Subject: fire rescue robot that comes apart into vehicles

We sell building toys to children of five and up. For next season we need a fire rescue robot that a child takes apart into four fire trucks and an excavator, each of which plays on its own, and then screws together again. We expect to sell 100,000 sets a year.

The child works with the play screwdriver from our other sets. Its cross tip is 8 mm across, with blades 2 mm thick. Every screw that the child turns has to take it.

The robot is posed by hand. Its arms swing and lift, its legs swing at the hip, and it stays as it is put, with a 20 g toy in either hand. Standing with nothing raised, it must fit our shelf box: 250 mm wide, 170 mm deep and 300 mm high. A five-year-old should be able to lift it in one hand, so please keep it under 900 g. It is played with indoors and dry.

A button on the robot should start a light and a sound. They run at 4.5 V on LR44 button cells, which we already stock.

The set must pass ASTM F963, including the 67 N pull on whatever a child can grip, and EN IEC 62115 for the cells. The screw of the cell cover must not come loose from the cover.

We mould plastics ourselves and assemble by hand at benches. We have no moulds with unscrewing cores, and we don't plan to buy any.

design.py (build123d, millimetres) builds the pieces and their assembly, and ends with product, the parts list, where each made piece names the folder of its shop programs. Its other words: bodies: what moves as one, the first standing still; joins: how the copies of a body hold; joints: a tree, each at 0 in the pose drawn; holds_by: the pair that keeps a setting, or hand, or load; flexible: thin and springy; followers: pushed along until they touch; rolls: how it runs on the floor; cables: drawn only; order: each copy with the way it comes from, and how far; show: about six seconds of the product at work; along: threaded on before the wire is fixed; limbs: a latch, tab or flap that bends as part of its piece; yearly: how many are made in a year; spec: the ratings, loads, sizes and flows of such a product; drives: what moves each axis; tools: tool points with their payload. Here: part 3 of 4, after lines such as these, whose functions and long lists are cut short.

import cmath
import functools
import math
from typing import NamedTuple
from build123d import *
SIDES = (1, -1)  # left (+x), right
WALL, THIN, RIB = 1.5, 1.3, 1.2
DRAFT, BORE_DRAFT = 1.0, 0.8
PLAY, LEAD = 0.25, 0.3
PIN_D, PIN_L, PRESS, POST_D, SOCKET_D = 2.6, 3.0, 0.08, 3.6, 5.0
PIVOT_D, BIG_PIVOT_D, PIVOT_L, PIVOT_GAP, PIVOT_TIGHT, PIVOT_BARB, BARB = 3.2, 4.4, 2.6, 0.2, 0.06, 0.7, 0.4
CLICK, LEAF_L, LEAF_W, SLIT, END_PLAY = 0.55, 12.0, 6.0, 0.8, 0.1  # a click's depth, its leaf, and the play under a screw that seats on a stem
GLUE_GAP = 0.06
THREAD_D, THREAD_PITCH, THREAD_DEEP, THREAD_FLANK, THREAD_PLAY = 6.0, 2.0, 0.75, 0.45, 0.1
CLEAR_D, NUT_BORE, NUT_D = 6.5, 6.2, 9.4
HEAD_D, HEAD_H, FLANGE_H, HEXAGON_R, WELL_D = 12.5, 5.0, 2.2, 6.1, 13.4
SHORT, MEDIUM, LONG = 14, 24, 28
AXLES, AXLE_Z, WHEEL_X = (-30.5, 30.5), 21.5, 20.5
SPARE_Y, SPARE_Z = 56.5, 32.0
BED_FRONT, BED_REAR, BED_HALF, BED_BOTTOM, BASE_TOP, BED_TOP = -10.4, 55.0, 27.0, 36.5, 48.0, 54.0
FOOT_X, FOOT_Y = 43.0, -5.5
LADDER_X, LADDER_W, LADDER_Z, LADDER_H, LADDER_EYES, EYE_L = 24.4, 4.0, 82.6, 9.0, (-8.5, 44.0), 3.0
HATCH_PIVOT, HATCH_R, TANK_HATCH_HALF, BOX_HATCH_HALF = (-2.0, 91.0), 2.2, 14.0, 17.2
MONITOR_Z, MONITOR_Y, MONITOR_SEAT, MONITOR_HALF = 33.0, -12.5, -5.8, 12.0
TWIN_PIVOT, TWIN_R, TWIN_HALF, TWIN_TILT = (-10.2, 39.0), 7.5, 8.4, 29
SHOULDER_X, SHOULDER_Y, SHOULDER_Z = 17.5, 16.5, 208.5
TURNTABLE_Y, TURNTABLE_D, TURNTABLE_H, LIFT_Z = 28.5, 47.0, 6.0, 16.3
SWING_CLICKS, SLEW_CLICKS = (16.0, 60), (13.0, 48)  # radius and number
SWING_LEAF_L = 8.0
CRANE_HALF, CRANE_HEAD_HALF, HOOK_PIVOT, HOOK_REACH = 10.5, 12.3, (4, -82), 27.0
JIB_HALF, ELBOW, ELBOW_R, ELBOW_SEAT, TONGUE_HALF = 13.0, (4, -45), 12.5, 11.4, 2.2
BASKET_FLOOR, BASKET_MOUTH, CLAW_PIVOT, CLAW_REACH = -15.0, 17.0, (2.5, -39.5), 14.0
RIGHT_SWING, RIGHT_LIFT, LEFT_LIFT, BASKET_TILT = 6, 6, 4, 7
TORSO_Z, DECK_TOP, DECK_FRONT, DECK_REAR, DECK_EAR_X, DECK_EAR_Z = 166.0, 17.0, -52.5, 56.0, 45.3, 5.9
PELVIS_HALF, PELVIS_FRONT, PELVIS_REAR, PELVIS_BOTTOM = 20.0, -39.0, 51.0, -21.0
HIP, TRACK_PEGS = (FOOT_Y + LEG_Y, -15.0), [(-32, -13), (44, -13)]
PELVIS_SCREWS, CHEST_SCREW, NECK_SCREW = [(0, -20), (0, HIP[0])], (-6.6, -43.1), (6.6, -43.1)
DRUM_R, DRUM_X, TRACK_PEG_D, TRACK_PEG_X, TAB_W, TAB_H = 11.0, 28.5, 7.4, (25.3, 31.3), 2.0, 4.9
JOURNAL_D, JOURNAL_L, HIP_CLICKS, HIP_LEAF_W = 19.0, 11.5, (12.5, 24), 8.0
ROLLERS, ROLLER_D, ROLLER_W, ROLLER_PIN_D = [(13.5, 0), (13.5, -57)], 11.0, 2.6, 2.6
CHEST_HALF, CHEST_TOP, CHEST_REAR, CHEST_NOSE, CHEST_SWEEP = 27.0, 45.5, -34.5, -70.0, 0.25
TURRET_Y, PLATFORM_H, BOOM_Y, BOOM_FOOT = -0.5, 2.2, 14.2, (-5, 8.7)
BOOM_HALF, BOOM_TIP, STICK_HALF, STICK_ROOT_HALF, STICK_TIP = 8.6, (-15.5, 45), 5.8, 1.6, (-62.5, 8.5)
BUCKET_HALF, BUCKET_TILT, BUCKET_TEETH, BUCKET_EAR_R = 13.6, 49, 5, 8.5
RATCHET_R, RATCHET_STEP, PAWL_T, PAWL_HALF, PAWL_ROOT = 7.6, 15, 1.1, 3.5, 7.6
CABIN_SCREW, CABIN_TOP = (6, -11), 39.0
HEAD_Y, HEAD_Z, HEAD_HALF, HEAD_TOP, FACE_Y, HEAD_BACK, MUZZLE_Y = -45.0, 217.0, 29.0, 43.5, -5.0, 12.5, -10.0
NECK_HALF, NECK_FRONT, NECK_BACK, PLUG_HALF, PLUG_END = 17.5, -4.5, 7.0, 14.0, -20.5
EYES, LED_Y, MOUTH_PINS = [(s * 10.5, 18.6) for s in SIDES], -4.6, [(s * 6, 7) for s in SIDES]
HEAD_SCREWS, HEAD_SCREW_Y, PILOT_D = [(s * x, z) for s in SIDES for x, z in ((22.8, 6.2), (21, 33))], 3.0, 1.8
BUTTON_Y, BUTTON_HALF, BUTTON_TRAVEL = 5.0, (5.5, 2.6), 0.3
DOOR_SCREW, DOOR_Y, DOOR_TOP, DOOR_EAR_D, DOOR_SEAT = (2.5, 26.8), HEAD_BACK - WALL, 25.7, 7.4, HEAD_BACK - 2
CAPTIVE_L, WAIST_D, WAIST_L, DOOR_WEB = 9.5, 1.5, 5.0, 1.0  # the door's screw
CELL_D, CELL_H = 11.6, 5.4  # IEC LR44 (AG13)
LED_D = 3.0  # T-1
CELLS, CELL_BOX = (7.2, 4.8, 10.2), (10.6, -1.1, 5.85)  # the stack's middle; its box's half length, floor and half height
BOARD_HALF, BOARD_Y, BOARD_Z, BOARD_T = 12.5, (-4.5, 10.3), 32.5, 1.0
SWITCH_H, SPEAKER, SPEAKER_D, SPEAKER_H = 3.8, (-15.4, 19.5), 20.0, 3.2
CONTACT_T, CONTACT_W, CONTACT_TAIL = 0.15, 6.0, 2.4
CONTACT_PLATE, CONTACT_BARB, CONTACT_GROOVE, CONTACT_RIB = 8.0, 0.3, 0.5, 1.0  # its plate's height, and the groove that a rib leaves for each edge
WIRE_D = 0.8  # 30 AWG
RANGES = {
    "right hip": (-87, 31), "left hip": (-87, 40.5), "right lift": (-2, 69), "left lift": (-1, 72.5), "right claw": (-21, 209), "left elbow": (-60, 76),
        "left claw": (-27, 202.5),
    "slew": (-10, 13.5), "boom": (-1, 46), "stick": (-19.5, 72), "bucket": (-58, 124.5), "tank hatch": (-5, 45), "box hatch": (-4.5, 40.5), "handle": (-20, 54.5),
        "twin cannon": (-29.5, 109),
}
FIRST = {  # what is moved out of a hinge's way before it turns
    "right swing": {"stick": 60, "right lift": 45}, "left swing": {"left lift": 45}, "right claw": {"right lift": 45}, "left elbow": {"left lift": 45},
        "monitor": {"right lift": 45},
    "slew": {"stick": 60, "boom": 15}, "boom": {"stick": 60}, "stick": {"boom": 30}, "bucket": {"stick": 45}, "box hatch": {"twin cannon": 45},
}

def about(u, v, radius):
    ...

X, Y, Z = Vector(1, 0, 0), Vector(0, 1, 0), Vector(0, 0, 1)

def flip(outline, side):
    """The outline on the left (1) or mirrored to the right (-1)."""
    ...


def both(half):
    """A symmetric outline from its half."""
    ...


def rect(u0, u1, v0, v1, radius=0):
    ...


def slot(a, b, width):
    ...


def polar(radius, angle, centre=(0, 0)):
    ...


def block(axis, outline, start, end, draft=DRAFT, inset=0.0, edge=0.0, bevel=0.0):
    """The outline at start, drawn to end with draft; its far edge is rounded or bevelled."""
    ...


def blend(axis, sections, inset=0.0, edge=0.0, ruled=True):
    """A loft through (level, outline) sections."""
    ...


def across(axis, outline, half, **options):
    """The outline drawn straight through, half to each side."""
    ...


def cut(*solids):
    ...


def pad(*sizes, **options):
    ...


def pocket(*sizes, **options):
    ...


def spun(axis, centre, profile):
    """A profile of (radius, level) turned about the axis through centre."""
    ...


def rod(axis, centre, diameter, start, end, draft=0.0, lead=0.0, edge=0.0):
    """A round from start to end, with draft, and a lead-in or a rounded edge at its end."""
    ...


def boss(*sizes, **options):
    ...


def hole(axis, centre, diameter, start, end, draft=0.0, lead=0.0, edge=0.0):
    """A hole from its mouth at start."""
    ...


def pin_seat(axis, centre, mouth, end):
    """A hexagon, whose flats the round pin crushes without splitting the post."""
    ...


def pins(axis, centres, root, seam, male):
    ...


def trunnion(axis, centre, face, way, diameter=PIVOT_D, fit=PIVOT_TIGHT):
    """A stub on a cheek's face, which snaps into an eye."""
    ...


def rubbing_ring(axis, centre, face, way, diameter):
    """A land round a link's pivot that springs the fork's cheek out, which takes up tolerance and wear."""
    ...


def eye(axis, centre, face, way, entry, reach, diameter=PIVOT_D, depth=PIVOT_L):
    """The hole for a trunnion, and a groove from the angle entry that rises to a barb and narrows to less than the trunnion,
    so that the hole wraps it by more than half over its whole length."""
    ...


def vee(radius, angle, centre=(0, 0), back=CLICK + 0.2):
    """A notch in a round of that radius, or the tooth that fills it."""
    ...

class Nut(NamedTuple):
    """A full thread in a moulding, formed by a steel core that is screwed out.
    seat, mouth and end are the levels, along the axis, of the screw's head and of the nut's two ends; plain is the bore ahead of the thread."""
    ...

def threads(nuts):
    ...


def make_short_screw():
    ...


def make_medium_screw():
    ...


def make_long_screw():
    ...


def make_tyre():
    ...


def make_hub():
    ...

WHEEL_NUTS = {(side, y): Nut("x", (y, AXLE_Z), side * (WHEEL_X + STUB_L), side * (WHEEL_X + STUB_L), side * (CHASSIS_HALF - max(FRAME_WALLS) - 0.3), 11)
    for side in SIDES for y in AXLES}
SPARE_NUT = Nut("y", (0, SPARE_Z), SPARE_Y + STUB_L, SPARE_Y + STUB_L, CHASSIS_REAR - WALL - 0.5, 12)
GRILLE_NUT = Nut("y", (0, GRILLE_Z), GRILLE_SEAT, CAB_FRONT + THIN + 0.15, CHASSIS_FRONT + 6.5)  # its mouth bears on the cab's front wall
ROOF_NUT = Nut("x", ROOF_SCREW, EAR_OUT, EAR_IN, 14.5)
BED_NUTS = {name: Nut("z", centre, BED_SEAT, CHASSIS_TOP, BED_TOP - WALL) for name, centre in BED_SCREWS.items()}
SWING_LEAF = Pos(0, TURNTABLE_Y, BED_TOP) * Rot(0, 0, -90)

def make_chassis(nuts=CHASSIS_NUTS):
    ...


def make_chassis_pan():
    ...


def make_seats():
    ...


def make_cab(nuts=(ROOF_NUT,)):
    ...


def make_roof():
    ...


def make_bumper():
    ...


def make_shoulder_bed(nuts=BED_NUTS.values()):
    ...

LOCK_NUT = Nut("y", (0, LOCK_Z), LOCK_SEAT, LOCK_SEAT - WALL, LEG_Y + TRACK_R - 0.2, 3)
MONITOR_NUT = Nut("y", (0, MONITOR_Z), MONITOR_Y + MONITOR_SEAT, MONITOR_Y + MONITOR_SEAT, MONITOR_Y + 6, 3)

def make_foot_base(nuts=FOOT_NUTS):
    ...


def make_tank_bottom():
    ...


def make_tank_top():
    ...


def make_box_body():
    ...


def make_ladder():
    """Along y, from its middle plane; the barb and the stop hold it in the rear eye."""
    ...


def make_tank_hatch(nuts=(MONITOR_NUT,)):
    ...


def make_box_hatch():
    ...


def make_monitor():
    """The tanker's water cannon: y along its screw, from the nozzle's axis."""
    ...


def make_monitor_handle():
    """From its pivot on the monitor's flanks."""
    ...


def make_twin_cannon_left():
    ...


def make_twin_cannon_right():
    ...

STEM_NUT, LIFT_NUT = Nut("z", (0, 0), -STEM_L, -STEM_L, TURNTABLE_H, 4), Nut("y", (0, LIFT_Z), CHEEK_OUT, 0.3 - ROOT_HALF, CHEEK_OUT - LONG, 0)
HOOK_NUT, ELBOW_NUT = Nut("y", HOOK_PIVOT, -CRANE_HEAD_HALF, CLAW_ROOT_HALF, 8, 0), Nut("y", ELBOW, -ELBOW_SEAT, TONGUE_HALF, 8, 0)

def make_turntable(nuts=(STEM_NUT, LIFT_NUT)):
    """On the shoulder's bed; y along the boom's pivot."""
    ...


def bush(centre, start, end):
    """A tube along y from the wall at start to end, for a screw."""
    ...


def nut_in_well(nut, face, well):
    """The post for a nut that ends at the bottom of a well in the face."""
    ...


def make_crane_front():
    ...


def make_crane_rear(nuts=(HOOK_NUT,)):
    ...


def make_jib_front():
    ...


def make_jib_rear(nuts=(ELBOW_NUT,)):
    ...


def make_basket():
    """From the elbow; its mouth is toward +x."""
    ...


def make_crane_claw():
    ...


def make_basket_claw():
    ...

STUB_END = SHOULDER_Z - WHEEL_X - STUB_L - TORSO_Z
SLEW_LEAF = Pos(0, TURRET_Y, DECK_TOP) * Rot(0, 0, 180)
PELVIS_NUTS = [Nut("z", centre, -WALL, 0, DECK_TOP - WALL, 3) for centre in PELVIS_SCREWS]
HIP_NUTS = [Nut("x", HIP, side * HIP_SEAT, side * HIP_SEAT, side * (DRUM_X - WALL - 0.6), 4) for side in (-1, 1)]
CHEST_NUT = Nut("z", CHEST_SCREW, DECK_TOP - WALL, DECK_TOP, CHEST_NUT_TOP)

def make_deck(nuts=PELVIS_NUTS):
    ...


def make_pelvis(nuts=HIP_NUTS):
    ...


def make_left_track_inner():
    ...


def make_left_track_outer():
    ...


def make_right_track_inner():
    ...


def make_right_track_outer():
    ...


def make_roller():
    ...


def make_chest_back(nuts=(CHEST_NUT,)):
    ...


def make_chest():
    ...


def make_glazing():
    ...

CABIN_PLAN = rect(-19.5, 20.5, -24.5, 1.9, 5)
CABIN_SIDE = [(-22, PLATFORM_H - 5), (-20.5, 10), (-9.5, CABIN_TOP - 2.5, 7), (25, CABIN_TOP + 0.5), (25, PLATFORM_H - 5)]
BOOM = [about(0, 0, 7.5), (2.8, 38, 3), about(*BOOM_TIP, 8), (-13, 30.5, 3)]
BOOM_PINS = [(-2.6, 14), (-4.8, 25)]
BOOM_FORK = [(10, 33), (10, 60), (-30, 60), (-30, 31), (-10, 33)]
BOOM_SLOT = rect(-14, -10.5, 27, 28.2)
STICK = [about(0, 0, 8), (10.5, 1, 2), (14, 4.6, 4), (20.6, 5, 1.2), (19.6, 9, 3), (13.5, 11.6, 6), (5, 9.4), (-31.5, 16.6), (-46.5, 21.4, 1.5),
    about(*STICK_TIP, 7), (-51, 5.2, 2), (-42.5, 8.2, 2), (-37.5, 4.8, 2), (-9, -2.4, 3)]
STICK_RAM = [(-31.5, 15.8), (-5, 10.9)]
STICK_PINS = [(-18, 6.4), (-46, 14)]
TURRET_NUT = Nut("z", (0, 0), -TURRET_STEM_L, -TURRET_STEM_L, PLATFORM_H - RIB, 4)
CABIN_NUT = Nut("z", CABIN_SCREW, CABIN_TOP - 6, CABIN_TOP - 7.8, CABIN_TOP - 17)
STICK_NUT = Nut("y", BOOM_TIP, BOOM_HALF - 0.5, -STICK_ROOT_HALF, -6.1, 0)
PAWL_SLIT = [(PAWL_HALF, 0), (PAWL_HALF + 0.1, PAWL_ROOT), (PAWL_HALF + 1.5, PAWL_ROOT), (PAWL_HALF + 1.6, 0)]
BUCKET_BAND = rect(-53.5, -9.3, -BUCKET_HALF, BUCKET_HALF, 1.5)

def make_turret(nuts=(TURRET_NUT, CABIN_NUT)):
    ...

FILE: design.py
def make_excavator_cab():
    with BuildPart() as cab:
        shell = lambda inset: block("z", CABIN_PLAN, PLATFORM_H, CABIN_TOP + 2, inset=inset) & across("y", CABIN_SIDE, 40, inset=inset)
        outer = shell(0).solid()
        add(outer.fillet(3, [e for e in outer.edges() if min(v.Z for v in e.vertices()) > 9]))
        y = (CABIN_PLAN[0][1] + CABIN_PLAN[2][1]) / 2
        pad("z", rect(-13.4, -8, y - 9.5, y + 9.5, 1.5), CABIN_TOP - 13, CABIN_TOP - 6.5, draft=3, edge=0.6)  # the brow, with its lamps
        with Locations((-11.4, y)), GridLocations(0, 4.2, 1, 4):
            boss("z", (0, 0), 2.8, CABIN_TOP - 7, CABIN_TOP - 4.8, draft=3, edge=1.1)
        cut(shell(WALL + 0.1) & block("z", CABIN_PLAN, PLATFORM_H - 1, CABIN_TOP - 3.4, inset=WALL - 0.4, edge=1.5))
        boss("z", CABIN_SCREW, WELL_D + 2 * THIN, CABIN_TOP - 2.5, CABIN_TOP - 7.8, draft=BORE_DRAFT)
        hole("z", CABIN_SCREW, WELL_D, CABIN_TOP + 1, CABIN_TOP - 6, draft=DRAFT)
        hole("z", CABIN_SCREW, CLEAR_D, CABIN_TOP - 6, CABIN_TOP - 8)
    return cab.part


def rimmed_half(outline, half, side):
    """Half of a link with a raised rim round its face."""
    pad("y", outline, 0, side * half, edge=0.4)
    pocket("y", outline, side * half, side * (half - 0.5), draft=0, inset=1.4)
    pocket("y", outline, 0, side * (half - 0.5 - THIN), inset=THIN)


def arc_rim(outline, centre, radius, face):
    """The rim's arc round the cheek that holds the link's end."""
    low = face - math.copysign(0.6, face)
    add((rod("y", centre, 2 * radius + 2.8, low, face) - rod("y", centre, 2 * radius, -9, 9)) & across("y", outline, 9, inset=1))


def big_eye(centre, face, entry, reach):
    """An eye in a link's thin wall, backed along its groove."""
    side = math.copysign(1, face)
    backing = block("y", slot(centre, polar(reach, entry, centre), BIG_PIVOT_D + 2.8), face - side * 0.6, face - side * (PIVOT_L + 1.1))
    add(backing & rod("y", centre, 2 * reach - 1, face, 0, draft=DRAFT))
    rubbing_ring("y", centre, face, side, 9.4)
    eye("y", centre, face, -side, entry, reach, BIG_PIVOT_D)


def boom_half(side, nuts=()):
    face = side * BOOM_HALF
    with BuildPart() as half:
        rimmed_half(BOOM, BOOM_HALF, side)
        arc_rim(BOOM, (0, 0), 6.6, face)
        pocket("y", BOOM_FORK, 0, side * (STICK_HALF + 0.35), draft=1)
        pocket("y", BOOM_SLOT, 0, side * 3, draft=0)
        big_eye((0, 0), face, 270, BOOM[0][2])
        pins("y", BOOM_PINS, side * (BOOM_HALF - 1.5), 0, male=side < 0)
        if side > 0:
            bush(BOOM_TIP, face - 1, STICK_ROOT_HALF)
        else:
            nut_in_well(STICK_NUT, face + 0.5, 9.2)
        threads(nuts)
    return half.part


def make_boom_front(nuts=(STICK_NUT,)):
    return boom_half(-1, nuts)


def make_boom_rear():
    return boom_half(1)


def stick_half(side):
    face = side * STICK_HALF
    with BuildPart() as half:
        rimmed_half(STICK, STICK_HALF, side)
        boss("y", (0, 0), 15.2, 0, face - side * 0.2, draft=-BORE_DRAFT)
        hole("y", (0, 0), WELL_D - 0.6, face, side * STICK_ROOT_HALF, draft=DRAFT)
        hole("y", (0, 0), CLEAR_D, 0, face)
        arc_rim(STICK, STICK_TIP, BUCKET_EAR_R + 0.6, face)
        add(rod("y", STICK_TIP, 2 * RATCHET_R, 0, face - side * 0.6, draft=0.6) - rod("y", STICK_TIP, 2 * RATCHET_R - 3, 0, face, draft=DRAFT))
        cut(*(block("y", vee(RATCHET_R, 180 + BUCKET_TILT + RATCHET_STEP * k, STICK_TIP), 0, face, draft=-0.6) for k in range(-8, 5)))
        big_eye(STICK_TIP, face, 180 + BUCKET_TILT, RATCHET_R - CLICK)
        pins("y", STICK_PINS, side * (STICK_HALF - 1.5), 0, male=side < 0)
        ram = [rod("y", STICK_RAM[0], 5.4, 0, side * 2.2, edge=1.6), block("y", slot(*STICK_RAM, 3), 0, side * 1.7, edge=0.7)]
        add([solid - across("y", STICK, 9, inset=THIN / 2) for solid in ram])
    return half.part


def make_stick_front():
    return stick_half(-1)


def make_stick_rear():
    return stick_half(1)


def make_bucket():
    """From its pivot; the mouth is toward -z, the teeth toward -x."""
    lip, ear, pawl, bridge = 8.0, STICK_HALF + PIVOT_GAP, -RATCHET_R - 0.1, PAWL_ROOT + 1.6
    back = lambda inset: across("y", [about(-31.4, 3.4, 21.6), (-53, -30), (-9.8, -30)], 20, inset=inset)
    with BuildPart() as bucket:
        for way in SIDES:
            pad("z", BUCKET_BAND, 0, way * lip, draft=0.7, edge=0.6 * (way > 0))
        add(back(0) & block("z", rect(-60, 0, -BUCKET_HALF + 0.7, BUCKET_HALF - 0.7), 1, 30))
        for side in SIDES:
            for way in SIDES:
                jaw = across("y", [about(0, 0, BUCKET_EAR_R), (-10, 0), (-10, -6)], 20) + across("y", [(-4.6, 0), (-5, bridge), (-11, bridge), (-11, 0)], 20)
                add(jaw & block("z", flip(rect(ear, ear + 2.6, -20, 20), side), 0, way * 10, draft=0.7).rotate(Axis.Z, 90))
            trunnion("y", (0, 0), side * ear, -side, BIG_PIVOT_D)
        for way in SIDES:  # the window behind the pawl
            pocket("z", rect(pawl - PAWL_T - 1, pawl - 0.5, -ear - 0.05, ear + 0.05), 0, way * 12, draft=-0.7)
        wall = block("z", rect(pawl - PAWL_T, pawl, -ear - 1, ear + 1), 0, bridge, draft=0.5)
        add(wall - [block("x", flip(PAWL_SLIT, side), -12, 0, draft=0) for side in SIDES])
        pad("z", rect(pawl - PAWL_T, pawl, -PAWL_HALF, PAWL_HALF), 0, -1.2, draft=0.5)
        add(across("y", vee(RATCHET_R, 180), PAWL_HALF - 0.2))
        with GridLocations(0, 2 * BUCKET_HALF / BUCKET_TEETH, 1, BUCKET_TEETH):
            add(across("y", [(-53.3, -lip + 0.3), (-53.1, -13), (-52.1, -13), (-51.6, -lip + 0.3)], 3)
                & block("z", rect(-60, -45, -1.9, 1.9), -lip + 0.3, -13, draft=7))
        cut(back(WALL) & block("z", rect(-51.5, -11.3, -BUCKET_HALF + 2, BUCKET_HALF - 2), -lip, 30))
    return bucket.part


# Head
HEAD = both([(HEAD_HALF, 0, 3.6), (HEAD_HALF, HEAD_TOP - 2, 11.5), (0, HEAD_TOP + 0.3, 180)])
NECK_SEAT = TORSO_Z + CHEST_TOP - HEAD_Z
NECK_SCREW_SEAT = TORSO_Z + DECK_TOP - WALL - HEAD_Z  # under the deck's top plate
NECK_NUT = Nut("z", (NECK_SCREW[0], NECK_SCREW[1] - HEAD_Y), NECK_SCREW_SEAT, PLUG_END - 0.2, NECK_SCREW_SEAT + MEDIUM + 0.5)
NECK = both([(PLUG_HALF, PLUG_END, 1.5), (PLUG_HALF, NECK_SEAT), (NECK_HALF, NECK_SEAT), (NECK_HALF, 4)])
VISOR = both([(0, 16.5), (13.6, 13.7, 0.5), (17, 20.4, 0.8), (14.6, 22.6, 1), (7, 22.6, 1.5), (3, 20.6, 1.5)])
MOUTH = both([(3, -1, 4), (12.6, 1.2, 1), (13, 13.4, 0.6), (0, 16.2, 0.6)])
MUZZLE = both([(14.2, 0.4), (15, 11), (19.6, 19), (18.5, 25)])
HELMET = [(20.2, 18.6, -10.4, -17), (28, 18.4, -10.2, -16.4), (35.5, 16.2, -8.6, -13), (41, 11, -6.2, -7)]  # z, half width, y at its sides, y at its crest
CHEEK_PLATE = [(13, 0.6), (26.2, 0.6), (26.2, 18.8), (22.6, 19.8), (16.6, 13.6), (13, 13.6)]
BUTTON = rect(-BUTTON_HALF[0], BUTTON_HALF[0], BUTTON_Y - BUTTON_HALF[1], BUTTON_Y + BUTTON_HALF[1], 0.6)
BUTTON_FLANGE = HEAD_TOP - WALL - 1.15  # the button rests on the switch and is free to stand 0.6 higher, for the tolerance of board and switch
DOOR = rect(CELLS[0] - 11.8, CELLS[0] + 11.8, CELLS[2] - 7.3, DOOR_TOP, 1.5)
DOOR_HOOK = rect(CELLS[0] - 4, CELLS[0] + 4, 1.9, 4.1)  # lies behind the shell at the end far from the screw
CELL_ROOM = rect(CELLS[0] - CELL_BOX[0], CELLS[0] + CELL_BOX[0], CELLS[2] - CELL_BOX[2], CELLS[2] + CELL_BOX[2], 0.5)
CROWN_PANELS = [(7, 14.7), (15.7, 21.4)]
VISOR_BACK = MUZZLE_Y + THIN + RIB


def helmet(inset=0.0):
    sections = [(z, both([(5.2, crest), (7, crest + (side - crest) * 0.25), (half * 0.8, crest + (side - crest) * 0.6), (half, side), (half + 0.5, 4)]))
        for z, half, side, crest in HELMET]
    dome = blend("z", sections, inset, ruled=False)
    return dome & block("y", both([(24, 20.2 + inset * 2), (24, 41 - inset)]), 0, -20, draft=0.7)


def make_face():
    with BuildPart() as face:
        pad("y", HEAD, 0, FACE_Y, draft=2, edge=2)
        pad("y", NECK, 0, NECK_FRONT, draft=0.7)
        pad("y", MUZZLE, FACE_Y + 1, MUZZLE_Y, draft=2)
        add(helmet())
        for side in SIDES:
            pad("y", flip(CHEEK_PLATE, side), FACE_Y + 2, MUZZLE_Y - 1.6, draft=4, bevel=1.1)
            pad("y", flip([(17, 17), (25, 17), (25, 34), (21.6, 38.6), (17, 37)], side), FACE_Y + 1, FACE_Y - 3, draft=12, bevel=1)
            for z in (5, 8.2, 11.4):
                pocket("y", flip(slot((19.6, z), (22.4, z + 0.3), 1.3), side), MUZZLE_Y - 1.6, MUZZLE_Y - 1.1, draft=0)
        pad("y", rect(-4.6, 4.6, HEAD_TOP - 2, HEAD_TOP + 0.9, 0.5), 0, -3, draft=3)
        pocket("y", HEAD, 0, FACE_Y + THIN, draft=2, inset=WALL, edge=0.5)
        pocket("y", rect(-PLUG_HALF + WALL, PLUG_HALF - WALL, PLUG_END + WALL, 0), 0, NECK_FRONT + THIN)
        hole("z", NECK_NUT.centre, NUT_D + 2 * PLAY, PLUG_END - 1, PLUG_END + WALL + 1)  # room for the neck's nut, which stands over the seam
        pocket("y", MUZZLE, FACE_Y + 2, MUZZLE_Y + THIN, draft=2, inset=THIN - 0.3)
        cut(helmet(WALL))
        for side in SIDES:
            pocket("y", flip([(12, 2.6), (23.8, 2.6), (23.8, 16.4), (17.4, 11.9), (12, 11.9)], side), FACE_Y + 2, MUZZLE_Y + THIN, draft=4)
        pocket("y", VISOR, MUZZLE_Y + THIN + 0.1, -20, draft=-3)
        for centre in MOUTH_PINS:
            boss("y", centre, SOCKET_D, MUZZLE_Y + 1, MUZZLE_Y + PIN_L, draft=BORE_DRAFT)
            pin_seat("y", centre, MUZZLE_Y, MUZZLE_Y + PIN_L)
        for x, z in HEAD_SCREWS:
            root = MUZZLE_Y if z < 20 else FACE_Y + 1
            boss("y", (x, z), 4.4, HEAD_SCREW_Y, root, draft=-BORE_DRAFT)
            hole("y", (x, z), PILOT_D, HEAD_SCREW_Y, max(root + 1, HEAD_SCREW_Y - 8), draft=BORE_DRAFT, lead=LEAD)
        for side in SIDES:  # stops for the board
            add(block("y", flip(rect(7, 7 + RIB, BOARD_Z - 2, BOARD_Z + 3), side), BOARD_Y[0] - 0.15, -20, draft=-0.6) & helmet(1))
    return face.part


def hook_way():
    """The channel under the cells' box, in whose end the door's hook lies."""
    return block("y", rect(CELLS[0] - 4.2, CELLS[0] + 4.2, 1.75, 3.0), DOOR_Y, CELL_BOX[1] - 2, draft=-0.6)


def make_head_back(nuts=(NECK_NUT,)):
    inside, post = HEAD_BACK - WALL, DOOR_SEAT - DOOR_WEB
    x, _, z = CELLS
    with BuildPart() as back:
        pad("y", HEAD, 0, HEAD_BACK, edge=3)
        pad("y", NECK, 0, NECK_BACK, draft=0.7)
        pocket("y", HEAD, 0, inside, inset=WALL, edge=1.2)
        pocket("y", rect(-PLUG_HALF + WALL, PLUG_HALF - WALL, PLUG_END + WALL, 0), 0, NECK_BACK - THIN)
        # The neck's nut lies wholly in this half and is filled up to the rear wall
        (nut_x, nut_y), nut_r = NECK_NUT.centre, NUT_D / 2
        pad("z", [about(nut_x, nut_y, nut_r), (nut_x - nut_r, NECK_BACK - 1), (nut_x + nut_r, NECK_BACK - 1)], NECK_NUT.mouth, NECK_NUT.end, draft=0)
        pad("y", DOOR, inside + 0.2, DOOR_Y - THIN, draft=0, inset=-1.2)
        pad("y", CELL_ROOM, DOOR_Y - 1, CELL_BOX[1] - THIN, draft=0.7, inset=-THIN - 0.2)
        screw_x, screw_z = HEAD_SCREWS[0]
        pad("y", rect(x + CELL_BOX[0] + 1, screw_x - 1.4, screw_z - 3, screw_z + 3), inside + 0.2, HEAD_SCREW_Y + 0.2)  # ties the box to the screw's post
        boss("y", DOOR_SCREW, DOOR_EAR_D + 2.6, inside + 0.2, post - RIB)
        boss("y", DOOR_SCREW, SOCKET_D + 0.2, post - 1, DOOR_SEAT - CAPTIVE_L - 0.4, draft=BORE_DRAFT)
        boss("y", SPEAKER, SPEAKER_D + 2.6, inside + 0.2, inside - SPEAKER_H, draft=0)
        hole("y", SPEAKER, SPEAKER_D + 0.2, inside - SPEAKER_H, inside - 0.6, lead=LEAD)
        hole("y", SPEAKER, SPEAKER_D - 2, inside - 0.6, inside)
        for centre in [SPEAKER, *(polar(4.5, 60 * k, SPEAKER) for k in range(6))]:
            hole("y", centre, 1.6, HEAD_BACK, inside)
        pocket("y", DOOR, HEAD_BACK, DOOR_Y, draft=0, inset=-0.15)
        pocket("y", [corner[:2] for corner in CELL_ROOM], DOOR_Y, CELL_BOX[1], draft=0.7, inset=-0.15)  # square corners take the contacts' plates
        cut(hook_way(), block("y", rect(x - 4.2, x + 4.2, 2.4, z), DOOR_Y, DOOR_Y - RIB - 0.7, draft=0))
        hole("y", DOOR_SCREW, DOOR_EAR_D + 0.3, HEAD_BACK, post)
        hole("y", DOOR_SCREW, 2.5, post, DOOR_SEAT - WAIST_L, lead=LEAD)  # the loosened screw's thread lies here, behind the door
        hole("y", DOOR_SCREW, PILOT_D, DOOR_SEAT - WAIST_L, DOOR_SEAT - CAPTIVE_L - 0.4, draft=BORE_DRAFT)
        pocket("y", slot((9, 27.7), (16.3, 27.7), 1.1), HEAD_BACK, HEAD_BACK - 0.8, draft=0)
        rim = across("y", HEAD, 20, inset=5.3) - across("y", HEAD, 20, inset=5.9)
        cut(rim & block("y", rect(-30, 30, 11, 50), HEAD_BACK, HEAD_BACK - 0.3, draft=0))
        for side in SIDES:
            for ends in CROWN_PANELS:
                cut(block("z", flip(rect(*ends, 3.5, 7.6, 0.4), side), 36, 50, draft=0) - block("y", HEAD, 0, HEAD_BACK, inset=0.3))
        for side in SIDES:
            end = x + side * CELL_BOX[0]
            pocket("y", rect(*sorted((end, end - side * 0.7)), z - CONTACT_TAIL / 2 - 0.1, z + CONTACT_TAIL / 2 + 0.1), CELL_BOX[1], CELL_BOX[1] - THIN,
                draft=0)
            for way in SIDES:  # ribs in front of the contact's plate
                face, wall = end - side * CONTACT_GROOVE, z + way * CELL_BOX[2]
                pad("y", rect(face, face - side * CONTACT_RIB, wall - way * CONTACT_RIB, wall + way * 0.5), CELL_BOX[1], CELL_BOX[1] + CONTACT_PLATE, draft=0.5)
            for low, high in ((BOARD_Z - 1.5, BOARD_Z), (BOARD_Z + BOARD_T + 0.15, BOARD_Z + BOARD_T + 1.65)):  # the board's rails
                pad("y", flip(rect(BOARD_HALF - 1.4, BOARD_HALF + 1.5, low, high), side), inside + 0.2, 0, draft=0.6)
            pad("y", flip(rect(BOARD_HALF + 0.15, BOARD_HALF + 1.6, BOARD_Z - 1, BOARD_Z + 2), side), inside + 0.2, 0, draft=0.6)
        for centre in HEAD_SCREWS:
            boss("y", centre, 7, HEAD_SCREW_Y, inside + 0.6, draft=-BORE_DRAFT)
            hole("y", centre, 4.7, HEAD_SCREW_Y + THIN, HEAD_BACK, draft=-BORE_DRAFT)
            hole("y", centre, 2.4, HEAD_SCREW_Y, HEAD_SCREW_Y + THIN)
        pocket("z", BUTTON, HEAD_TOP + 1, BUTTON_FLANGE - 1, draft=0, inset=-PLAY)
        threads(nuts)
    return back.part


def make_visor():
    flange = both([(0, 14.8), (12.6, 12.3), (13.8, 12.6), (17.6, 19.6), (16.8, 23.3), (0, 23.3)])
    lens = lambda inset: across("z", both([(0, -13.6, 20), (20, -9.6), (20, 0)]), 30, inset=inset)
    with BuildPart() as visor:
        pad("y", flange, MUZZLE_Y + THIN, VISOR_BACK, draft=2)
        add(block("y", VISOR, MUZZLE_Y + THIN, -15, draft=2, inset=0.15) & lens(0))
        cut(block("y", rect(-7, 7, 17.7, 19.4, 0.6), VISOR_BACK, -15) & lens(THIN))
        for centre in EYES:
            boss("y", centre, 5.4, VISOR_BACK - 0.2, LED_Y, draft=BORE_DRAFT)
            hole("y", centre, LED_D + GLUE_GAP, LED_Y, LED_Y - 3, lead=LEAD)
            hole("y", centre, LED_D + GLUE_GAP, LED_Y - 3, LED_Y - 4.4, edge=0.6)
    return visor.part


def make_mouth_plate():
    beak = lambda inset: across("z", both([(0, -19.2, 1), (14, -13.6), (14, 0)]), 30, inset=inset)
    with BuildPart() as plate:
        add(block("y", MOUTH, MUZZLE_Y, -20, draft=3) & beak(0))
        cut(block("y", MOUTH, MUZZLE_Y, -20, draft=3, inset=THIN) & beak(THIN))
        for centre in MOUTH_PINS:
            add(rod("y", centre, POST_D, MUZZLE_Y, -19, draft=-BORE_DRAFT) & beak(0.8))
            boss("y", centre, PIN_D + PRESS, MUZZLE_Y, MUZZLE_Y + PIN_L, lead=LEAD)
    return plate.part


def make_button():
    with BuildPart() as button:
        pad("z", BUTTON, BUTTON_FLANGE, HEAD_TOP + 1.4, edge=0.4)
        pad("z", BUTTON, BUTTON_FLANGE, BUTTON_FLANGE - RIB, inset=-1.1)
        pocket("z", BUTTON, BUTTON_FLANGE - RIB, HEAD_TOP - 0.2, inset=RIB)
        boss("z", (0, BUTTON_Y), 3.4, HEAD_TOP, BOARD_Z + BOARD_T + SWITCH_H, draft=BORE_DRAFT, lead=0.6)  # its chamfer rides up on the switch as the board slides in
    return button.part


def make_door():
    with BuildPart() as door:
        pad("y", DOOR, DOOR_Y, HEAD_BACK, draft=2)
        pad("y", CELL_ROOM, DOOR_Y, DOOR_Y - 0.3, draft=0)
        pad("y", DOOR_HOOK, DOOR_Y, DOOR_Y - RIB, bevel=LEAD)
        boss("y", DOOR_SCREW, DOOR_EAR_D, DOOR_Y, HEAD_BACK, draft=2)
        boss("y", DOOR_SCREW, DOOR_EAR_D, DOOR_Y, DOOR_SEAT - DOOR_WEB, draft=10)
        hole("y", DOOR_SCREW, 4.8, HEAD_BACK, DOOR_SEAT, draft=DRAFT)
        hole("y", DOOR_SCREW, WAIST_D + 0.2, DOOR_SEAT, DOOR_SEAT - DOOR_WEB)  # smaller than the thread, so that the screw stays in the door
        for line in (rect(11.8, 12.2, 8, DOOR_TOP), rect(12, 17, 12.2, 12.6)):
            pocket("y", line, HEAD_BACK, HEAD_BACK - 0.2, draft=0)
    return door.part


# The cells' contact: a plate that lies on the box's end wall at x = 0, its tail toward -y, with a tongue that is folded back as a leaf
# It is pressed down behind two ribs, and a barb on each edge bites the box's side
# Free, the leaf stands 1.8 further out, so it presses with about 1.5 N on the longest stack (16.2) and 1.0 N on the shortest (15.0).
CONTACT_R, CONTACT_LEAF, CONTACT_TIP, CONTACT_TIP_BEND, CONTACT_FREE = 0.9, 7.2, 1.5, 30, 1.8
CONTACT_TAIL_END, CONTACT_FOLD = CELL_BOX[1] - 3.4, DOOR_Y - 1.5
CONTACT_SLOPE = math.degrees(math.asin((CELL_BOX[0] - 1.5 * CELL_H - 2 * (CONTACT_R + CONTACT_T)) / CONTACT_LEAF))
CONTACT_RUNS = [(CONTACT_FOLD - CONTACT_TAIL_END, 180 - CONTACT_SLOPE), (CONTACT_LEAF, CONTACT_TIP_BEND), (CONTACT_TIP, 0)]  # each straight, and the bend after it
CONTACT_HALF, CONTACT_FOOT = CELL_BOX[2] - 0.05, CELL_BOX[1] + 0.05
CONTACT_EDGE = [(CONTACT_HALF - 0.5, 0), (CONTACT_HALF, 0.5), (CONTACT_HALF, 3), (CONTACT_HALF + CONTACT_BARB, 4.5), (CONTACT_HALF, 4.5),
    (CONTACT_HALF, CONTACT_PLATE)]  # half widths, at heights over the plate's foot


def make_contact():
    with BuildPart() as contact:
        with BuildSketch():
            with BuildLine():
                at, way = Vector(CONTACT_T / 2, CONTACT_TAIL_END), Y
                for length, bend in CONTACT_RUNS:
                    run = Line(at, at + way * length)
                    if bend:
                        fold = JernArc(run @ 1, way, CONTACT_R + CONTACT_T / 2, -bend)
                        at, way = fold @ 1, fold % 1
            trace(line_width=CONTACT_T)
        extrude(amount=CONTACT_W / 2, both=True)
        for side in SIDES:
            cut(across("x", rect(CONTACT_TAIL_END - 1, CONTACT_FOOT, side * CONTACT_TAIL / 2, side * CONTACT_W), 2))
        pad("x", [(CONTACT_FOOT + height, half) for half, height in both(CONTACT_EDGE)], 0, CONTACT_T, draft=0)
    return contact.part


def make_board():
    with BuildPart() as board:
        with BuildSketch():
            with Locations((0, sum(BOARD_Y) / 2)):
                Rectangle(2 * BOARD_HALF, BOARD_Y[1] - BOARD_Y[0])
        extrude(amount=BOARD_T)
    return board.part


# Bought parts
def make_cell():
    with BuildPart() as cell:
        with BuildSketch():
            Circle(CELL_D / 2)
        extrude(amount=CELL_H - 0.3)
        with BuildSketch():
            Circle(4.5)
        extrude(amount=CELL_H)
    return cell.part


def make_led():
    with BuildPart() as led:
        boss("z", (0, 0), 3.8, 0, 1)
        boss("z", (0, 0), LED_D, 1, 5.15, edge=1.45)
        pad("z", rect(-1.5, 1.5, -0.25, 0.25), 0, -4, draft=0)
    return led.part


def make_speaker():
    with BuildPart() as speaker:
        boss("z", (0, 0), SPEAKER_D, 0, 2)
        boss("z", (0, 0), 12, 2, SPEAKER_H, edge=0.4)
        hole("z", (0, 0), SPEAKER_D - 3, 0, 0.6)
    return speaker.part


def make_switch():
    with BuildPart() as switch:
        pad("z", rect(-2.25, 2.25, -2.25, 2.25), 0, SWITCH_H - 0.7, draft=0)
        hole("z", (0, 0), 2.5, SWITCH_H - 0.7, SWITCH_H - 1.5 - BUTTON_TRAVEL)
    return switch.part


def make_switch_plunger():
    with BuildPart() as plunger:
        boss("z", (0, 0), 2.4, SWITCH_H - 1.5, SWITCH_H)
    return plunger.part


def steel_screw(shank):
    """ST 2.2 with a pan head; shank is the profile from under the head to the point."""
    with BuildPart() as part:
        boss("z", (0, 0), 4.2, 0, 1.8, edge=0.8)
        add(spun("z", (0, 0), [(0, 0), *shank, (0, shank[-1][1])]))
        pocket("z", both([(0.3, -1.1), (0.3, -0.3), (1.1, -0.3), (1.1, 0.3), (0.3, 0.3), (0.3, 1.1)]), 1.8, 0.7, draft=0)
    return part.part


def make_tapping_screw():
    return steel_screw([(1.1, 0), (1.1, -4.75), (0.2, -6.5)])


def make_door_screw():
    """Captive, as EN IEC 62115 asks of a cover over button cells: it is driven through the door's web once, which then lies round its waist."""
    return steel_screw([(WAIST_D / 2, 0), (WAIST_D / 2, -WAIST_L), (1.1, -WAIST_L), (1.1, 0.8 - CAPTIVE_L), (0.6, -CAPTIVE_L)])


# Places. Trucks 1 to 4: tanker (right foot), fire engine (left foot), crane (right shoulder), ladder truck (left shoulder).
def facing(point, way):
    return Plane(point, z_dir=way).location


def on_its_side(point, side):
    return Plane(point, x_dir=Z * side, z_dir=X * side).location


FEET = [Pos(side * FOOT_X, FOOT_Y, 0) for side in (-1, 1)]
SHOULDERS = [on_its_side((side * SHOULDER_X, SHOULDER_Y, SHOULDER_Z), side) for side in (-1, 1)]
TRUCKS = FEET + SHOULDERS
WHEEL_SIDES = [SIDES, SIDES, (-1,), (1,)]
WHEELS = [(k, truck * place) for k, truck in enumerate(TRUCKS)
    for place in (*(facing((side * WHEEL_X, y, AXLE_Z), X * side) for side in WHEEL_SIDES[k] for y in AXLES), facing((0, SPARE_Y, SPARE_Z), Y))]
HATCHES = [foot * Pos(0, *HATCH_PIVOT) for foot in FEET]
MONITOR = HATCHES[0] * Pos(0, MONITOR_Y, MONITOR_Z)
HANDLE = MONITOR * Pos(0, 0, 1)
TWIN = HATCHES[1] * Pos(0, *TWIN_PIVOT) * Rot(-TWIN_TILT, 0, 0)
ARM_ROOTS = [Pos(side * (SHOULDER_X + BED_TOP + LIFT_Z), SHOULDER_Y - TURNTABLE_Y, SHOULDER_Z) * Rot(swing, 0, 0)
    for side, swing in ((-1, RIGHT_SWING), (1, 0))]
TURNTABLES = [root * on_its_side((-side * LIFT_Z, 0, 0), side) for side, root in zip((-1, 1), ARM_ROOTS)]
CRANE_AT, JIB_AT = ARM_ROOTS[0] * Rot(0, -RIGHT_LIFT, 0), ARM_ROOTS[1] * Rot(0, LEFT_LIFT, 0)
HOOK_AT = CRANE_AT * Pos(HOOK_PIVOT[0], 0, HOOK_PIVOT[1])
BASKET_AT = JIB_AT * Pos(ELBOW[0], 0, ELBOW[1]) * Rot(0, -BASKET_TILT, 0)
CLAW_AT = BASKET_AT * Pos(CLAW_PIVOT[0], 0, CLAW_PIVOT[1])
TORSO = Pos(0, 0, TORSO_Z)
HIPS = [TORSO * Pos(side * FOOT_X, *HIP) for side in (-1, 1)]
ROLLER_PLACES = [hip * facing((0, *centre), X) for hip in HIPS for centre in ROLLERS]
TURRET = TORSO * Pos(0, TURRET_Y, DECK_TOP)
BOOM_AT = TURRET * Pos(BOOM_FOOT[0], BOOM_Y, BOOM_FOOT[1])
STICK_AT = BOOM_AT * Pos(BOOM_TIP[0], 0, BOOM_TIP[1])
BUCKET_AT = STICK_AT * Pos(STICK_TIP[0], 0, STICK_TIP[1]) * Rot(0, -BUCKET_TILT, 0)
HEAD_AT = Pos(0, HEAD_Y, HEAD_Z)
BOARD_AT = HEAD_AT * Pos(0, 0, BOARD_Z)
SWITCH_AT = BOARD_AT * Pos(0, BUTTON_Y, BOARD_T)
CONTACTS = [HEAD_AT * Pos(CELLS[0] + side * CELL_BOX[0], 0, CELLS[2]) * Rot(0, 90 + 90 * side, 0) for side in (-1, 1)]

AXLE_NUTS = [truck * nut.screw() for k, truck in enumerate(TRUCKS) for nut in (*(WHEEL_NUTS[side, y] for side in WHEEL_SIDES[k] for y in AXLES), SPARE_NUT)]
MOUNT_NUTS = [truck * WHEEL_NUTS[-sides[0], y].screw(STUB_END - DECK_EAR_Z) for truck, sides in zip(SHOULDERS, WHEEL_SIDES[2:]) for y in AXLES]
SHORT_SCREWS = {
    **{f"grille {k + 1}": truck * GRILLE_NUT.screw() for k, truck in enumerate(TRUCKS)},
    **{f"bed {k + 1} {name}": truck * nut.screw() for k, truck in enumerate(TRUCKS) for name, nut in BED_NUTS.items()},
    **{f"hip {k + 1}": TORSO * nut.screw() for k, nut in enumerate(HIP_NUTS)},
    **{f"turntable {k + 1}": table * STEM_NUT.screw() for k, table in enumerate(TURNTABLES)},
    **{f"pelvis {k + 1}": TORSO * nut.screw() for k, nut in enumerate(PELVIS_NUTS)},
    "chest": TORSO * CHEST_NUT.screw(),
    "turret": TURRET * TURRET_NUT.screw(),
    "cabin": TURRET * CABIN_NUT.screw(),
    "stick": BOOM_AT * STICK_NUT.screw(),
    "monitor": HATCHES[0] * MONITOR_NUT.screw(),
}
MEDIUM_SCREWS = {
    **{f"roof {k + 1}": truck * ROOF_NUT.screw() for k, truck in enumerate(TRUCKS)},
    **{f"lock {k + 1}": foot * LOCK_NUT.screw() for k, foot in enumerate(FEET)},
    "hook": CRANE_AT * HOOK_NUT.screw(),
    "elbow": JIB_AT * ELBOW_NUT.screw(),
    "neck": HEAD_AT * NECK_NUT.screw(),
    **{f"mount {k + 1}": place for k, place in enumerate(MOUNT_NUTS)},
    **{f"wheel {k + 1}": place for k, place in enumerate(AXLE_NUTS)},
}
LONG_SCREWS = {f"lift {k + 1}": table * LIFT_NUT.screw() for k, table in enumerate(TURNTABLES)}
TAPPING_SCREWS = [HEAD_AT * facing((x, HEAD_SCREW_Y + THIN, z), Y) for x, z in HEAD_SCREWS]

DOOR_SCREW_AT = HEAD_AT * facing((DOOR_SCREW[0], DOOR_SEAT, DOOR_SCREW[1]), Y)


def copies(piece, places):
    return [place * piece for place in places]


if __name__ == "__main__":
    assembly = Compound(children=[
        TORSO * make_deck(),  # Deck-1
        TORSO * make_pelvis(),  # Pelvis-1
        TORSO * make_chest_back(),  # Chest back-1
        TORSO * make_chest(),  # Chest-1
        TORSO * make_glazing(),  # Glazing-1
        *copies(make_chassis(), TRUCKS),  # Chassis
        *copies(make_chassis_pan(), TRUCKS),  # Chassis pan
        *copies(make_seats(), TRUCKS),  # Seats
        *copies(make_cab(), TRUCKS),  # Cab
        *copies(make_roof(), TRUCKS),  # Roof
        *copies(make_bumper(), TRUCKS),  # Bumper
        *copies(make_tyre(), [place for _, place in WHEELS]),  # Tyre
        *copies(make_hub(), [place for _, place in WHEELS]),  # Hub
        *copies(make_foot_base(), FEET),  # Foot base
        FEET[0] * make_tank_bottom(),  # Tank bottom-1
        FEET[0] * make_tank_top(),  # Tank top-1
        HATCHES[0] * make_tank_hatch(),  # Tank hatch-1
        MONITOR * make_monitor(),  # Monitor-1
        HANDLE * make_monitor_handle(),  # Monitor handle-1
        FEET[1] * make_box_body(),  # Box body-1
        *copies(make_ladder(), [FEET[1] * Pos(side * LADDER_X, 0, LADDER_Z) for side in SIDES]),  # Ladder
        HATCHES[1] * make_box_hatch(),  # Box hatch-1
        TWIN * make_twin_cannon_left(),  # Twin cannon left-1
        TWIN * make_twin_cannon_right(),  # Twin cannon right-1
        HIPS[0] * make_right_track_inner(),  # Right track inner-1
        HIPS[0] * make_right_track_outer(),  # Right track outer-1
        HIPS[1] * make_left_track_inner(),  # Left track inner-1
        HIPS[1] * make_left_track_outer(),  # Left track outer-1
        *copies(make_roller(), ROLLER_PLACES),  # Roller
        *copies(make_shoulder_bed(), SHOULDERS),  # Shoulder bed
        *copies(make_turntable(), TURNTABLES),  # Turntable
        CRANE_AT * make_crane_front(),  # Crane front-1
        CRANE_AT * make_crane_rear(),  # Crane rear-1
        HOOK_AT * make_crane_claw(),  # Crane claw-1
        JIB_AT * make_jib_front(),  # Jib front-1
        JIB_AT * make_jib_rear(),  # Jib rear-1
        BASKET_AT * make_basket(),  # Basket-1
        CLAW_AT * make_basket_claw(),  # Basket claw-1
        TURRET * make_turret(),  # Turret-1
        TURRET * make_excavator_cab(),  # Excavator cab-1
        BOOM_AT * make_boom_front(),  # Boom front-1
        BOOM_AT * make_boom_rear(),  # Boom rear-1
        STICK_AT * make_stick_front(),  # Stick front-1
        STICK_AT * make_stick_rear(),  # Stick rear-1
        BUCKET_AT * make_bucket(),  # Bucket-1
        HEAD_AT * make_face(),  # Face-1
        HEAD_AT * make_head_back(),  # Head back-1
        HEAD_AT * make_visor(),  # Visor-1
        HEAD_AT * make_mouth_plate(),  # Mouth plate-1
        HEAD_AT * make_button(),  # Button-1
        HEAD_AT * make_door(),  # Door-1
        BOARD_AT * make_board(),  # Board-1
        SWITCH_AT * make_switch(),  # Switch-1
        SWITCH_AT * make_switch_plunger(),  # Switch plunger-1
        *copies(make_contact(), CONTACTS),  # Contact
        *copies(make_cell(), [HEAD_AT * facing((CELLS[0] + (k - 1.5) * CELL_H, *CELLS[1:]), X) for k in range(3)]),  # Cell
        *copies(make_led(), [HEAD_AT * Pos(x, LED_Y + 1, z) * Rot(90, 0, 0) for x, z in EYES]),  # LED
        HEAD_AT * facing((SPEAKER[0], HEAD_BACK - WALL - 0.6, SPEAKER[1]), -Y) * make_speaker(),  # Speaker-1
        *copies(make_short_screw(), SHORT_SCREWS.values()),  # Short screw
        *copies(make_medium_screw(), MEDIUM_SCREWS.values()),  # Medium screw
        *copies(make_long_screw(), LONG_SCREWS.values()),  # Long screw
        *copies(make_tapping_screw(), TAPPING_SCREWS),  # Tapping screw
        DOOR_SCREW_AT * make_door_screw(),  # Door screw-1
    ])


# The product
def named(piece, *numbers):
    return [f"{piece}-{k}" for k in numbers]


def one(*pieces):
    return [f"{piece}-1" for piece in pieces]


def screws(*names):
    kinds = {"Short screw": SHORT_SCREWS, "Medium screw": MEDIUM_SCREWS, "Long screw": LONG_SCREWS}
    return [f"{kind}-{list(places).index(name) + 1}" for name in names for kind, places in kinds.items() if name in places]


def point(place, at=(0, 0, 0)):
    return [round(v, 3) for v in (place * Pos(at)).position]


def heading(place, way):
    return [round(v, 5) for v in (place * Pos(way)).position - place.position]


def hinge(name, on, place, axis, holds_by=None, **words):
    joint = {"name": name, "type": "hinge", "on": on, "moves": name, "at": point(place), "axis": heading(place, axis), **words}
    return joint | {word: value for word, value in (("range", RANGES.get(name)), ("after", FIRST.get(name)), ("holds_by", holds_by)) if value}


def put(names, place=None, way=Z, travel=40):
    return {"put": names} | ({"from": heading(place, way), "travel": travel} if place else {})


def drive(*names):
    """The step for each screw: it is turned in along its thread."""
    steps = []
    for name in names:
        length, place = next((length, places[name])
            for length, places in ((SHORT, SHORT_SCREWS), (MEDIUM, MEDIUM_SCREWS), (LONG, LONG_SCREWS)) if name in places)
        steps.append(put(screws(name), place, Z, length) | {"lead": THREAD_PITCH, "at": point(place)})
    return steps


def group(name, steps, place, way=Z, travel=60):
    return [{"group": name, "steps": steps}, put([f"@{name}"], place, way, travel)]


def halves(first, second, place, way):
    return [put(one(first)), put(one(second), place, way, 20)]


def wheels_of(truck):
    return [(k + 1, place) for k, (owner, place) in enumerate(WHEELS) if owner == truck - 1]


def truck_copies(k):
    shared = [f"{piece}-{k}" for piece in ("Chassis", "Chassis pan", "Seats", "Cab", "Roof", "Bumper")]
    return shared + screws(f"grille {k}", f"roof {k}", f"bed {k} front", f"bed {k} rear", *(f"wheel {n}" for n, _ in wheels_of(k)))


def truck_steps(k, body):
    place = TRUCKS[k - 1]
    steps = [put([f"Chassis-{k}"]), put([f"Chassis pan-{k}"], place, -Z), put([f"Seats-{k}"], place), put([f"Cab-{k}"], place)]
    steps += [put([f"Bumper-{k}"], place, -Y), *drive(f"grille {k}"), put([f"Roof-{k}"], place), *drive(f"roof {k}")]
    steps += [*group(f"body {k}", body, place), *drive(f"bed {k} front", f"bed {k} rear")]
    for n, at in wheels_of(k):
        steps += [*group(f"wheel {n}", [put([f"Tyre-{n}"]), put([f"Hub-{n}"], at)], at, Z, 25), *drive(f"wheel {n}")]
    return steps


def shoulder_steps(k, arm):
    table = TURNTABLES[k - 1]
    return [put([f"Shoulder bed-{k}"]), put([f"Turntable-{k}"], table), *drive(f"turntable {k}"), *group(f"arm {k}", arm, table), *drive(f"lift {k}")]


def track_steps(k, name):
    steps = [put(one(f"{name} track inner")), put(named("Roller", 2 * k - 1, 2 * k), TORSO, X * (2 * k - 3), 15),
        put(one(f"{name} track outer"), TORSO, X * (2 * k - 3), 20)]
    return [*group(f"track {k}", steps, TORSO, X * (2 * k - 3), 20), *drive(f"hip {k}")]


def limb(name, of, copy, place, box, root, axis):
    """A click's leaf, at place in a piece whose copy stands at copy: what lies in the box bends about its root, away from the notches."""
    corners = zip(*(point(place, corner) for corner in box))
    return {"name": name, "of": of, "box": [list(corner) for corner in zip(*map(sorted, corners))], "at": point(copy * place, root),
        "axis": heading(copy * place, axis), "range": [0, 4.5]}


def flat_leaf(name, of, copy, place, radius, length=LEAF_L):
    half = (LEAF_W + SLIT) / 2
    return limb(name, of, copy, place, [(radius - half, -length, -WALL - 0.5), (radius + half, 2 + SLIT / 2, 1)], (radius, -length, -WALL / 2), -X)


def hip_leaf(name, side, way):
    radius = HIP_CLICKS[0]
    box = [(side * (PELVIS_HALF + 0.1), way * (radius - 1), -HIP_LEAF_W), (side * (TRACK_PEG_X[1] + 1), way * (radius + 2), 1 - HIP[1])]
    return limb(name, "Pelvis-1", TORSO, Pos(0, *HIP), box, (side * PELVIS_HALF, way * (radius + WALL / 2), 0), Z * side * way)


CLICKS = [  # each leaf, and the copy whose notches it rides
    *((hip_leaf(f"{hand.lower()} hip {end} leaf", side, way), f"{hand} track inner-1") for hand, side in (("Right", -1), ("Left", 1))
        for end, way in (("front", -1), ("rear", 1))),
    *((flat_leaf(f"{hand} swing leaf", f"Shoulder bed-{k + 1}", SHOULDERS[k], SWING_LEAF, SWING_CLICKS[0], SWING_LEAF_L), f"Turntable-{k + 1}")
        for k, hand in enumerate(("right", "left"))),
    (flat_leaf("slew leaf", "Deck-1", TORSO, SLEW_LEAF, SLEW_CLICKS[0]), "Turret-1"),
    (limb("bucket pawl", "Bucket-1", BUCKET_AT, Pos(-RATCHET_R, 0, 0), [(-PAWL_T - 0.5, -PAWL_HALF - 0.3, -2), (1, PAWL_HALF + 0.3, PAWL_ROOT - 0.1)],
        (-PAWL_T / 2, 0, PAWL_ROOT), Y), "Stick rear-1"),
]


def wire(colour, *stations):
    return {"d": WIRE_D, "finish": f"{colour} plastic", "through": [["torso", point(HEAD_AT, at), list(way)] for at, way in stations]}


RED, GREY, WHITE, SMOKE = "#cf2318 plastic", "#6c7075 plastic", "#eeebee plastic", "#4a1c18 clear"
MOULDED = {
    RED: ["Deck", "Chest back", "Chest", "Cab", "Hub", "Foot base", "Tank bottom", "Tank top", "Tank hatch", "Box body", "Box hatch", "Shoulder bed",
        "Crane front", "Crane rear",
          "Jib front", "Jib rear", "Basket", "Turret", "Excavator cab", "Bucket", "Face", "Head back", "Door"],
    GREY: ["Pelvis", "Chassis", "Chassis pan", "Seats", "Tyre", "Right track inner", "Right track outer", "Left track inner", "Left track outer", "Roller",
        "Turntable", "Crane claw",
           "Basket claw", "Boom front", "Boom rear", "Stick front", "Stick rear", "Mouth plate", "Button"],
    WHITE: ["Roof", "Bumper", "Monitor", "Monitor handle", "Ladder", "Twin cannon left", "Twin cannon right", "Short screw", "Medium screw", "Long screw"],
    SMOKE: ["Glazing", "Visor"],
}

TANKER = [put(["Foot base-1"]), *group("tank", halves("Tank bottom", "Tank top", FEET[0], Z), FEET[0]),
          *group("tank hatch", [put(one("Tank hatch")), *group("monitor", halves("Monitor", "Monitor handle", MONITOR, -Y), MONITOR, -Y, 20),
              *drive("monitor")], FEET[0], Z, 15)]
ENGINE = [put(["Foot base-2"]), put(one("Box body"), FEET[1]), put(named("Ladder", 1, 2), FEET[1], Y, 70),
          *group("box hatch", [put(one("Box hatch")), *group("twin cannon", halves("Twin cannon right", "Twin cannon left", TWIN, X), HATCHES[1], -Y, 20)],
              FEET[1], Z, 15)]
CRANE_ARM = [put(one("Crane rear")), put(one("Crane claw"), HOOK_AT, -Y, 20), put(one("Crane front"), CRANE_AT, -Y, 20), *drive("hook")]
LADDER_ARM = [put(one("Jib rear")), *group("basket", halves("Basket", "Basket claw", BASKET_AT, X), BASKET_AT, -Y), put(one("Jib front"), JIB_AT, -Y, 20),
    *drive("elbow")]
DIGGER = [put(one("Boom front")), *group("stick", [*halves("Stick front", "Stick rear", STICK_AT, Y), put(one("Bucket"), BUCKET_AT, -X, 20)], STICK_AT, Y, 20),
    put(one("Boom rear"), BOOM_AT, Y, 20), *drive("stick")]
HEAD_STEPS = [
    put(one("Head back")), put(one("Speaker"), HEAD_AT, -Y, 20), put(one("Button"), HEAD_AT, -Z, 4) | {"path": [[0, 0, -4], [0, -20, 0]]},
    *group("board", [put(one("Board")), put(one("Switch", "Switch plunger"), BOARD_AT, Z, 10)], HEAD_AT, -Y, 20), put(named("Contact", 1, 2), HEAD_AT, Y, 20),
    *group("face", [put(one("Face")), put(one("Visor"), HEAD_AT, Y, 20), put(named("LED", 1, 2), HEAD_AT, Y, 20), put(one("Mouth plate"), HEAD_AT, -Y, 10)],
        HEAD_AT, -Y, 20),
    put(named("Tapping screw", 1, 2, 3, 4), HEAD_AT, Y, 20), *(put([cell], HEAD_AT, Y, 20) for cell in named("Cell", 1, 3, 2)),
        put(one("Door")) | {"turn": {"at": point(HEAD_AT, (0, HEAD_BACK, DOOR[0][1])), "axis": [-1, 0, 0], "angle": 12}, "path": [[0, 0.4, 1.3], [0, 15, 0]]},
    put(one("Door screw"), HEAD_AT, Y, 15),
]
UP, AHEAD = (0, 0, 1), (0, -1, 0)

product = {
    "name": "Five-in-one take-apart fire rescue robot",
    "yearly": 100000,
    "pieces": {
        **{name: {"folder": name.lower().replace(" ", "_"), "material": "PC" if finish == SMOKE else "ABS", "finish": finish}
            for finish, names in MOULDED.items() for name in names},
        "Board": {"folder": "board", "material": "FR4", "finish": "green"},
        "Contact": {"folder": "contact", "material": "spring steel", "finish": "nickel", "flexible": True},
        "Cell": {"bought": "alkaline button cell LR44 (AG13) 1.5 V", "material": "steel", "finish": "nickel", "grams": 1.9},
        "LED": {"bought": "red LED 3 mm 2 V 10 mA", "material": "epoxy", "finish": "#ff5030 clear", "grams": 0.15},
        "Speaker": {"bought": "speaker 20 mm 32 ohm 0.25 W", "material": "steel", "finish": "black plastic", "grams": 2.4},
        "Switch": {"bought": "tact switch TL3305A 4.5 x 4.5 x 3.8, 12 V 50 mA", "finish": "black plastic", "grams": 0.08},
        "Switch plunger": {"bought": "tact switch TL3305A 4.5 x 4.5 x 3.8, 12 V 50 mA", "finish": "black plastic", "grams": 0.02},
        "Tapping screw": {"bought": "TAPPING 2.2x6.5"},
        "Door screw": {"bought": "captive pan head tapping screw ST 2.2 x 9.5, shank waisted to 1.5", "material": "steel", "finish": "black oxide", "grams": 0.3,
            "threads": [{"male": True, "d": 2.2, "pitch": -0.8, "from": [0, 0, -WAIST_L], "to": [0, 0, -CAPTIVE_L]}]},
    },
    "bodies": {
        "torso": one("Deck", "Pelvis"),
        "right hip": [*truck_copies(1), "Foot base-1", *one("Right track inner", "Right track outer", "Tank bottom", "Tank top"), *screws("lock 1")],
        "left hip": [*truck_copies(2), "Foot base-2", *one("Left track inner", "Left track outer", "Box body"), *named("Ladder", 1, 2), *screws("lock 2")],
        "right swing": ["Turntable-1", *screws("turntable 1", "lift 1")],
        "right lift": [*one("Crane front", "Crane rear"), *screws("hook")],
        "right claw": one("Crane claw"),
        "left swing": ["Turntable-2", *screws("turntable 2", "lift 2")],
        "left lift": [*one("Jib front", "Jib rear"), *screws("elbow")],
        "left elbow": one("Basket"),
        "left claw": one("Basket claw"),
        "slew": [*one("Turret", "Excavator cab"), *screws("turret", "cabin")],
        "boom": [*one("Boom front", "Boom rear"), *screws("stick")],
        "stick": one("Stick front", "Stick rear"),
        "bucket": one("Bucket"),
        "tank hatch": [*one("Tank hatch"), *screws("monitor")],
        "monitor": one("Monitor"),
        "handle": one("Monitor handle"),
        "box hatch": one("Box hatch"),
        "twin cannon": one("Twin cannon left", "Twin cannon right"),
        "button": one("Button", "Switch plunger"),
        **{f"wheel {k}": [f"Tyre-{k}", f"Hub-{k}"] for k in range(1, len(WHEELS) + 1)},
        **{f"roller {k}": [f"Roller-{k}"] for k in range(1, len(ROLLER_PLACES) + 1)},
    },
    "joins": [
        *([f"{piece}-{k}", f"Chassis-{k}", kind] for piece in ("Chassis pan", "Seats") for k in range(1, len(TRUCKS) + 1) for kind in ("press", "glue")),
        *([f"Hub-{k}", f"Tyre-{k}", "snap"] for k in range(1, len(WHEELS) + 1)),
        *([*one(*pair), "press"] for pair in (("Crane front", "Crane rear"), ("Jib front", "Jib rear"), ("Boom front", "Boom rear"))),
        *([*one(*pair), kind] for kind in ("press", "glue") for pair in (  # where no screw draws the halves together, solvent secures the pins
            ("Tank top", "Tank bottom"), ("Twin cannon left", "Twin cannon right"), ("Right track outer", "Right track inner"),
                ("Left track outer", "Left track inner"),
            ("Stick front", "Stick rear"), ("Chest", "Chest back"), ("Mouth plate", "Face"))),
        *([*one(*pair), "snap"] for pair in (
            ("Tank hatch", "Tank top"), ("Box hatch", "Box body"), ("Monitor handle", "Monitor"),
                ("Twin cannon left", "Box hatch"), ("Twin cannon right", "Box hatch"),
            ("Basket claw", "Basket"), ("Boom front", "Turret"), ("Boom rear", "Turret"), ("Bucket", "Stick front"), ("Bucket", "Stick rear"))),
        *([ladder, "Box body-1", "snap"] for ladder in named("Ladder", 1, 2)),
        *([led, "Visor-1", "glue"] for led in named("LED", 1, 2)),
        [*one("Glazing", "Chest"), "glue"], [*one("Visor", "Face"), "glue"], [*one("Speaker", "Head back"), "glue"], [*one("Switch", "Board"), "solder"],
    ],
    # Clicks hold the hips (290 N mm, every 15 degrees), the swings (120, every 6), the slew (75, every 7.5) and the bucket (45, every 15).
    # The lifts, the right claw, the elbow and the stick are clamped by screws that lie open to the driver: at 100 N that holds 260 N mm.
    # The snapped hinges hold by trunnions that are tight over 2.5 of length, and by forks that are sprung on their rubbing rings:
    # the springs alone give the boom 22 N mm for the 16 that it asks, and a hatch 5 for 4.
    "limbs": [leaf for leaf, _ in CLICKS],
    "followers": [{"joint": leaf["name"], "between": [leaf["name"], notched], "toward": -1} for leaf, notched in CLICKS],
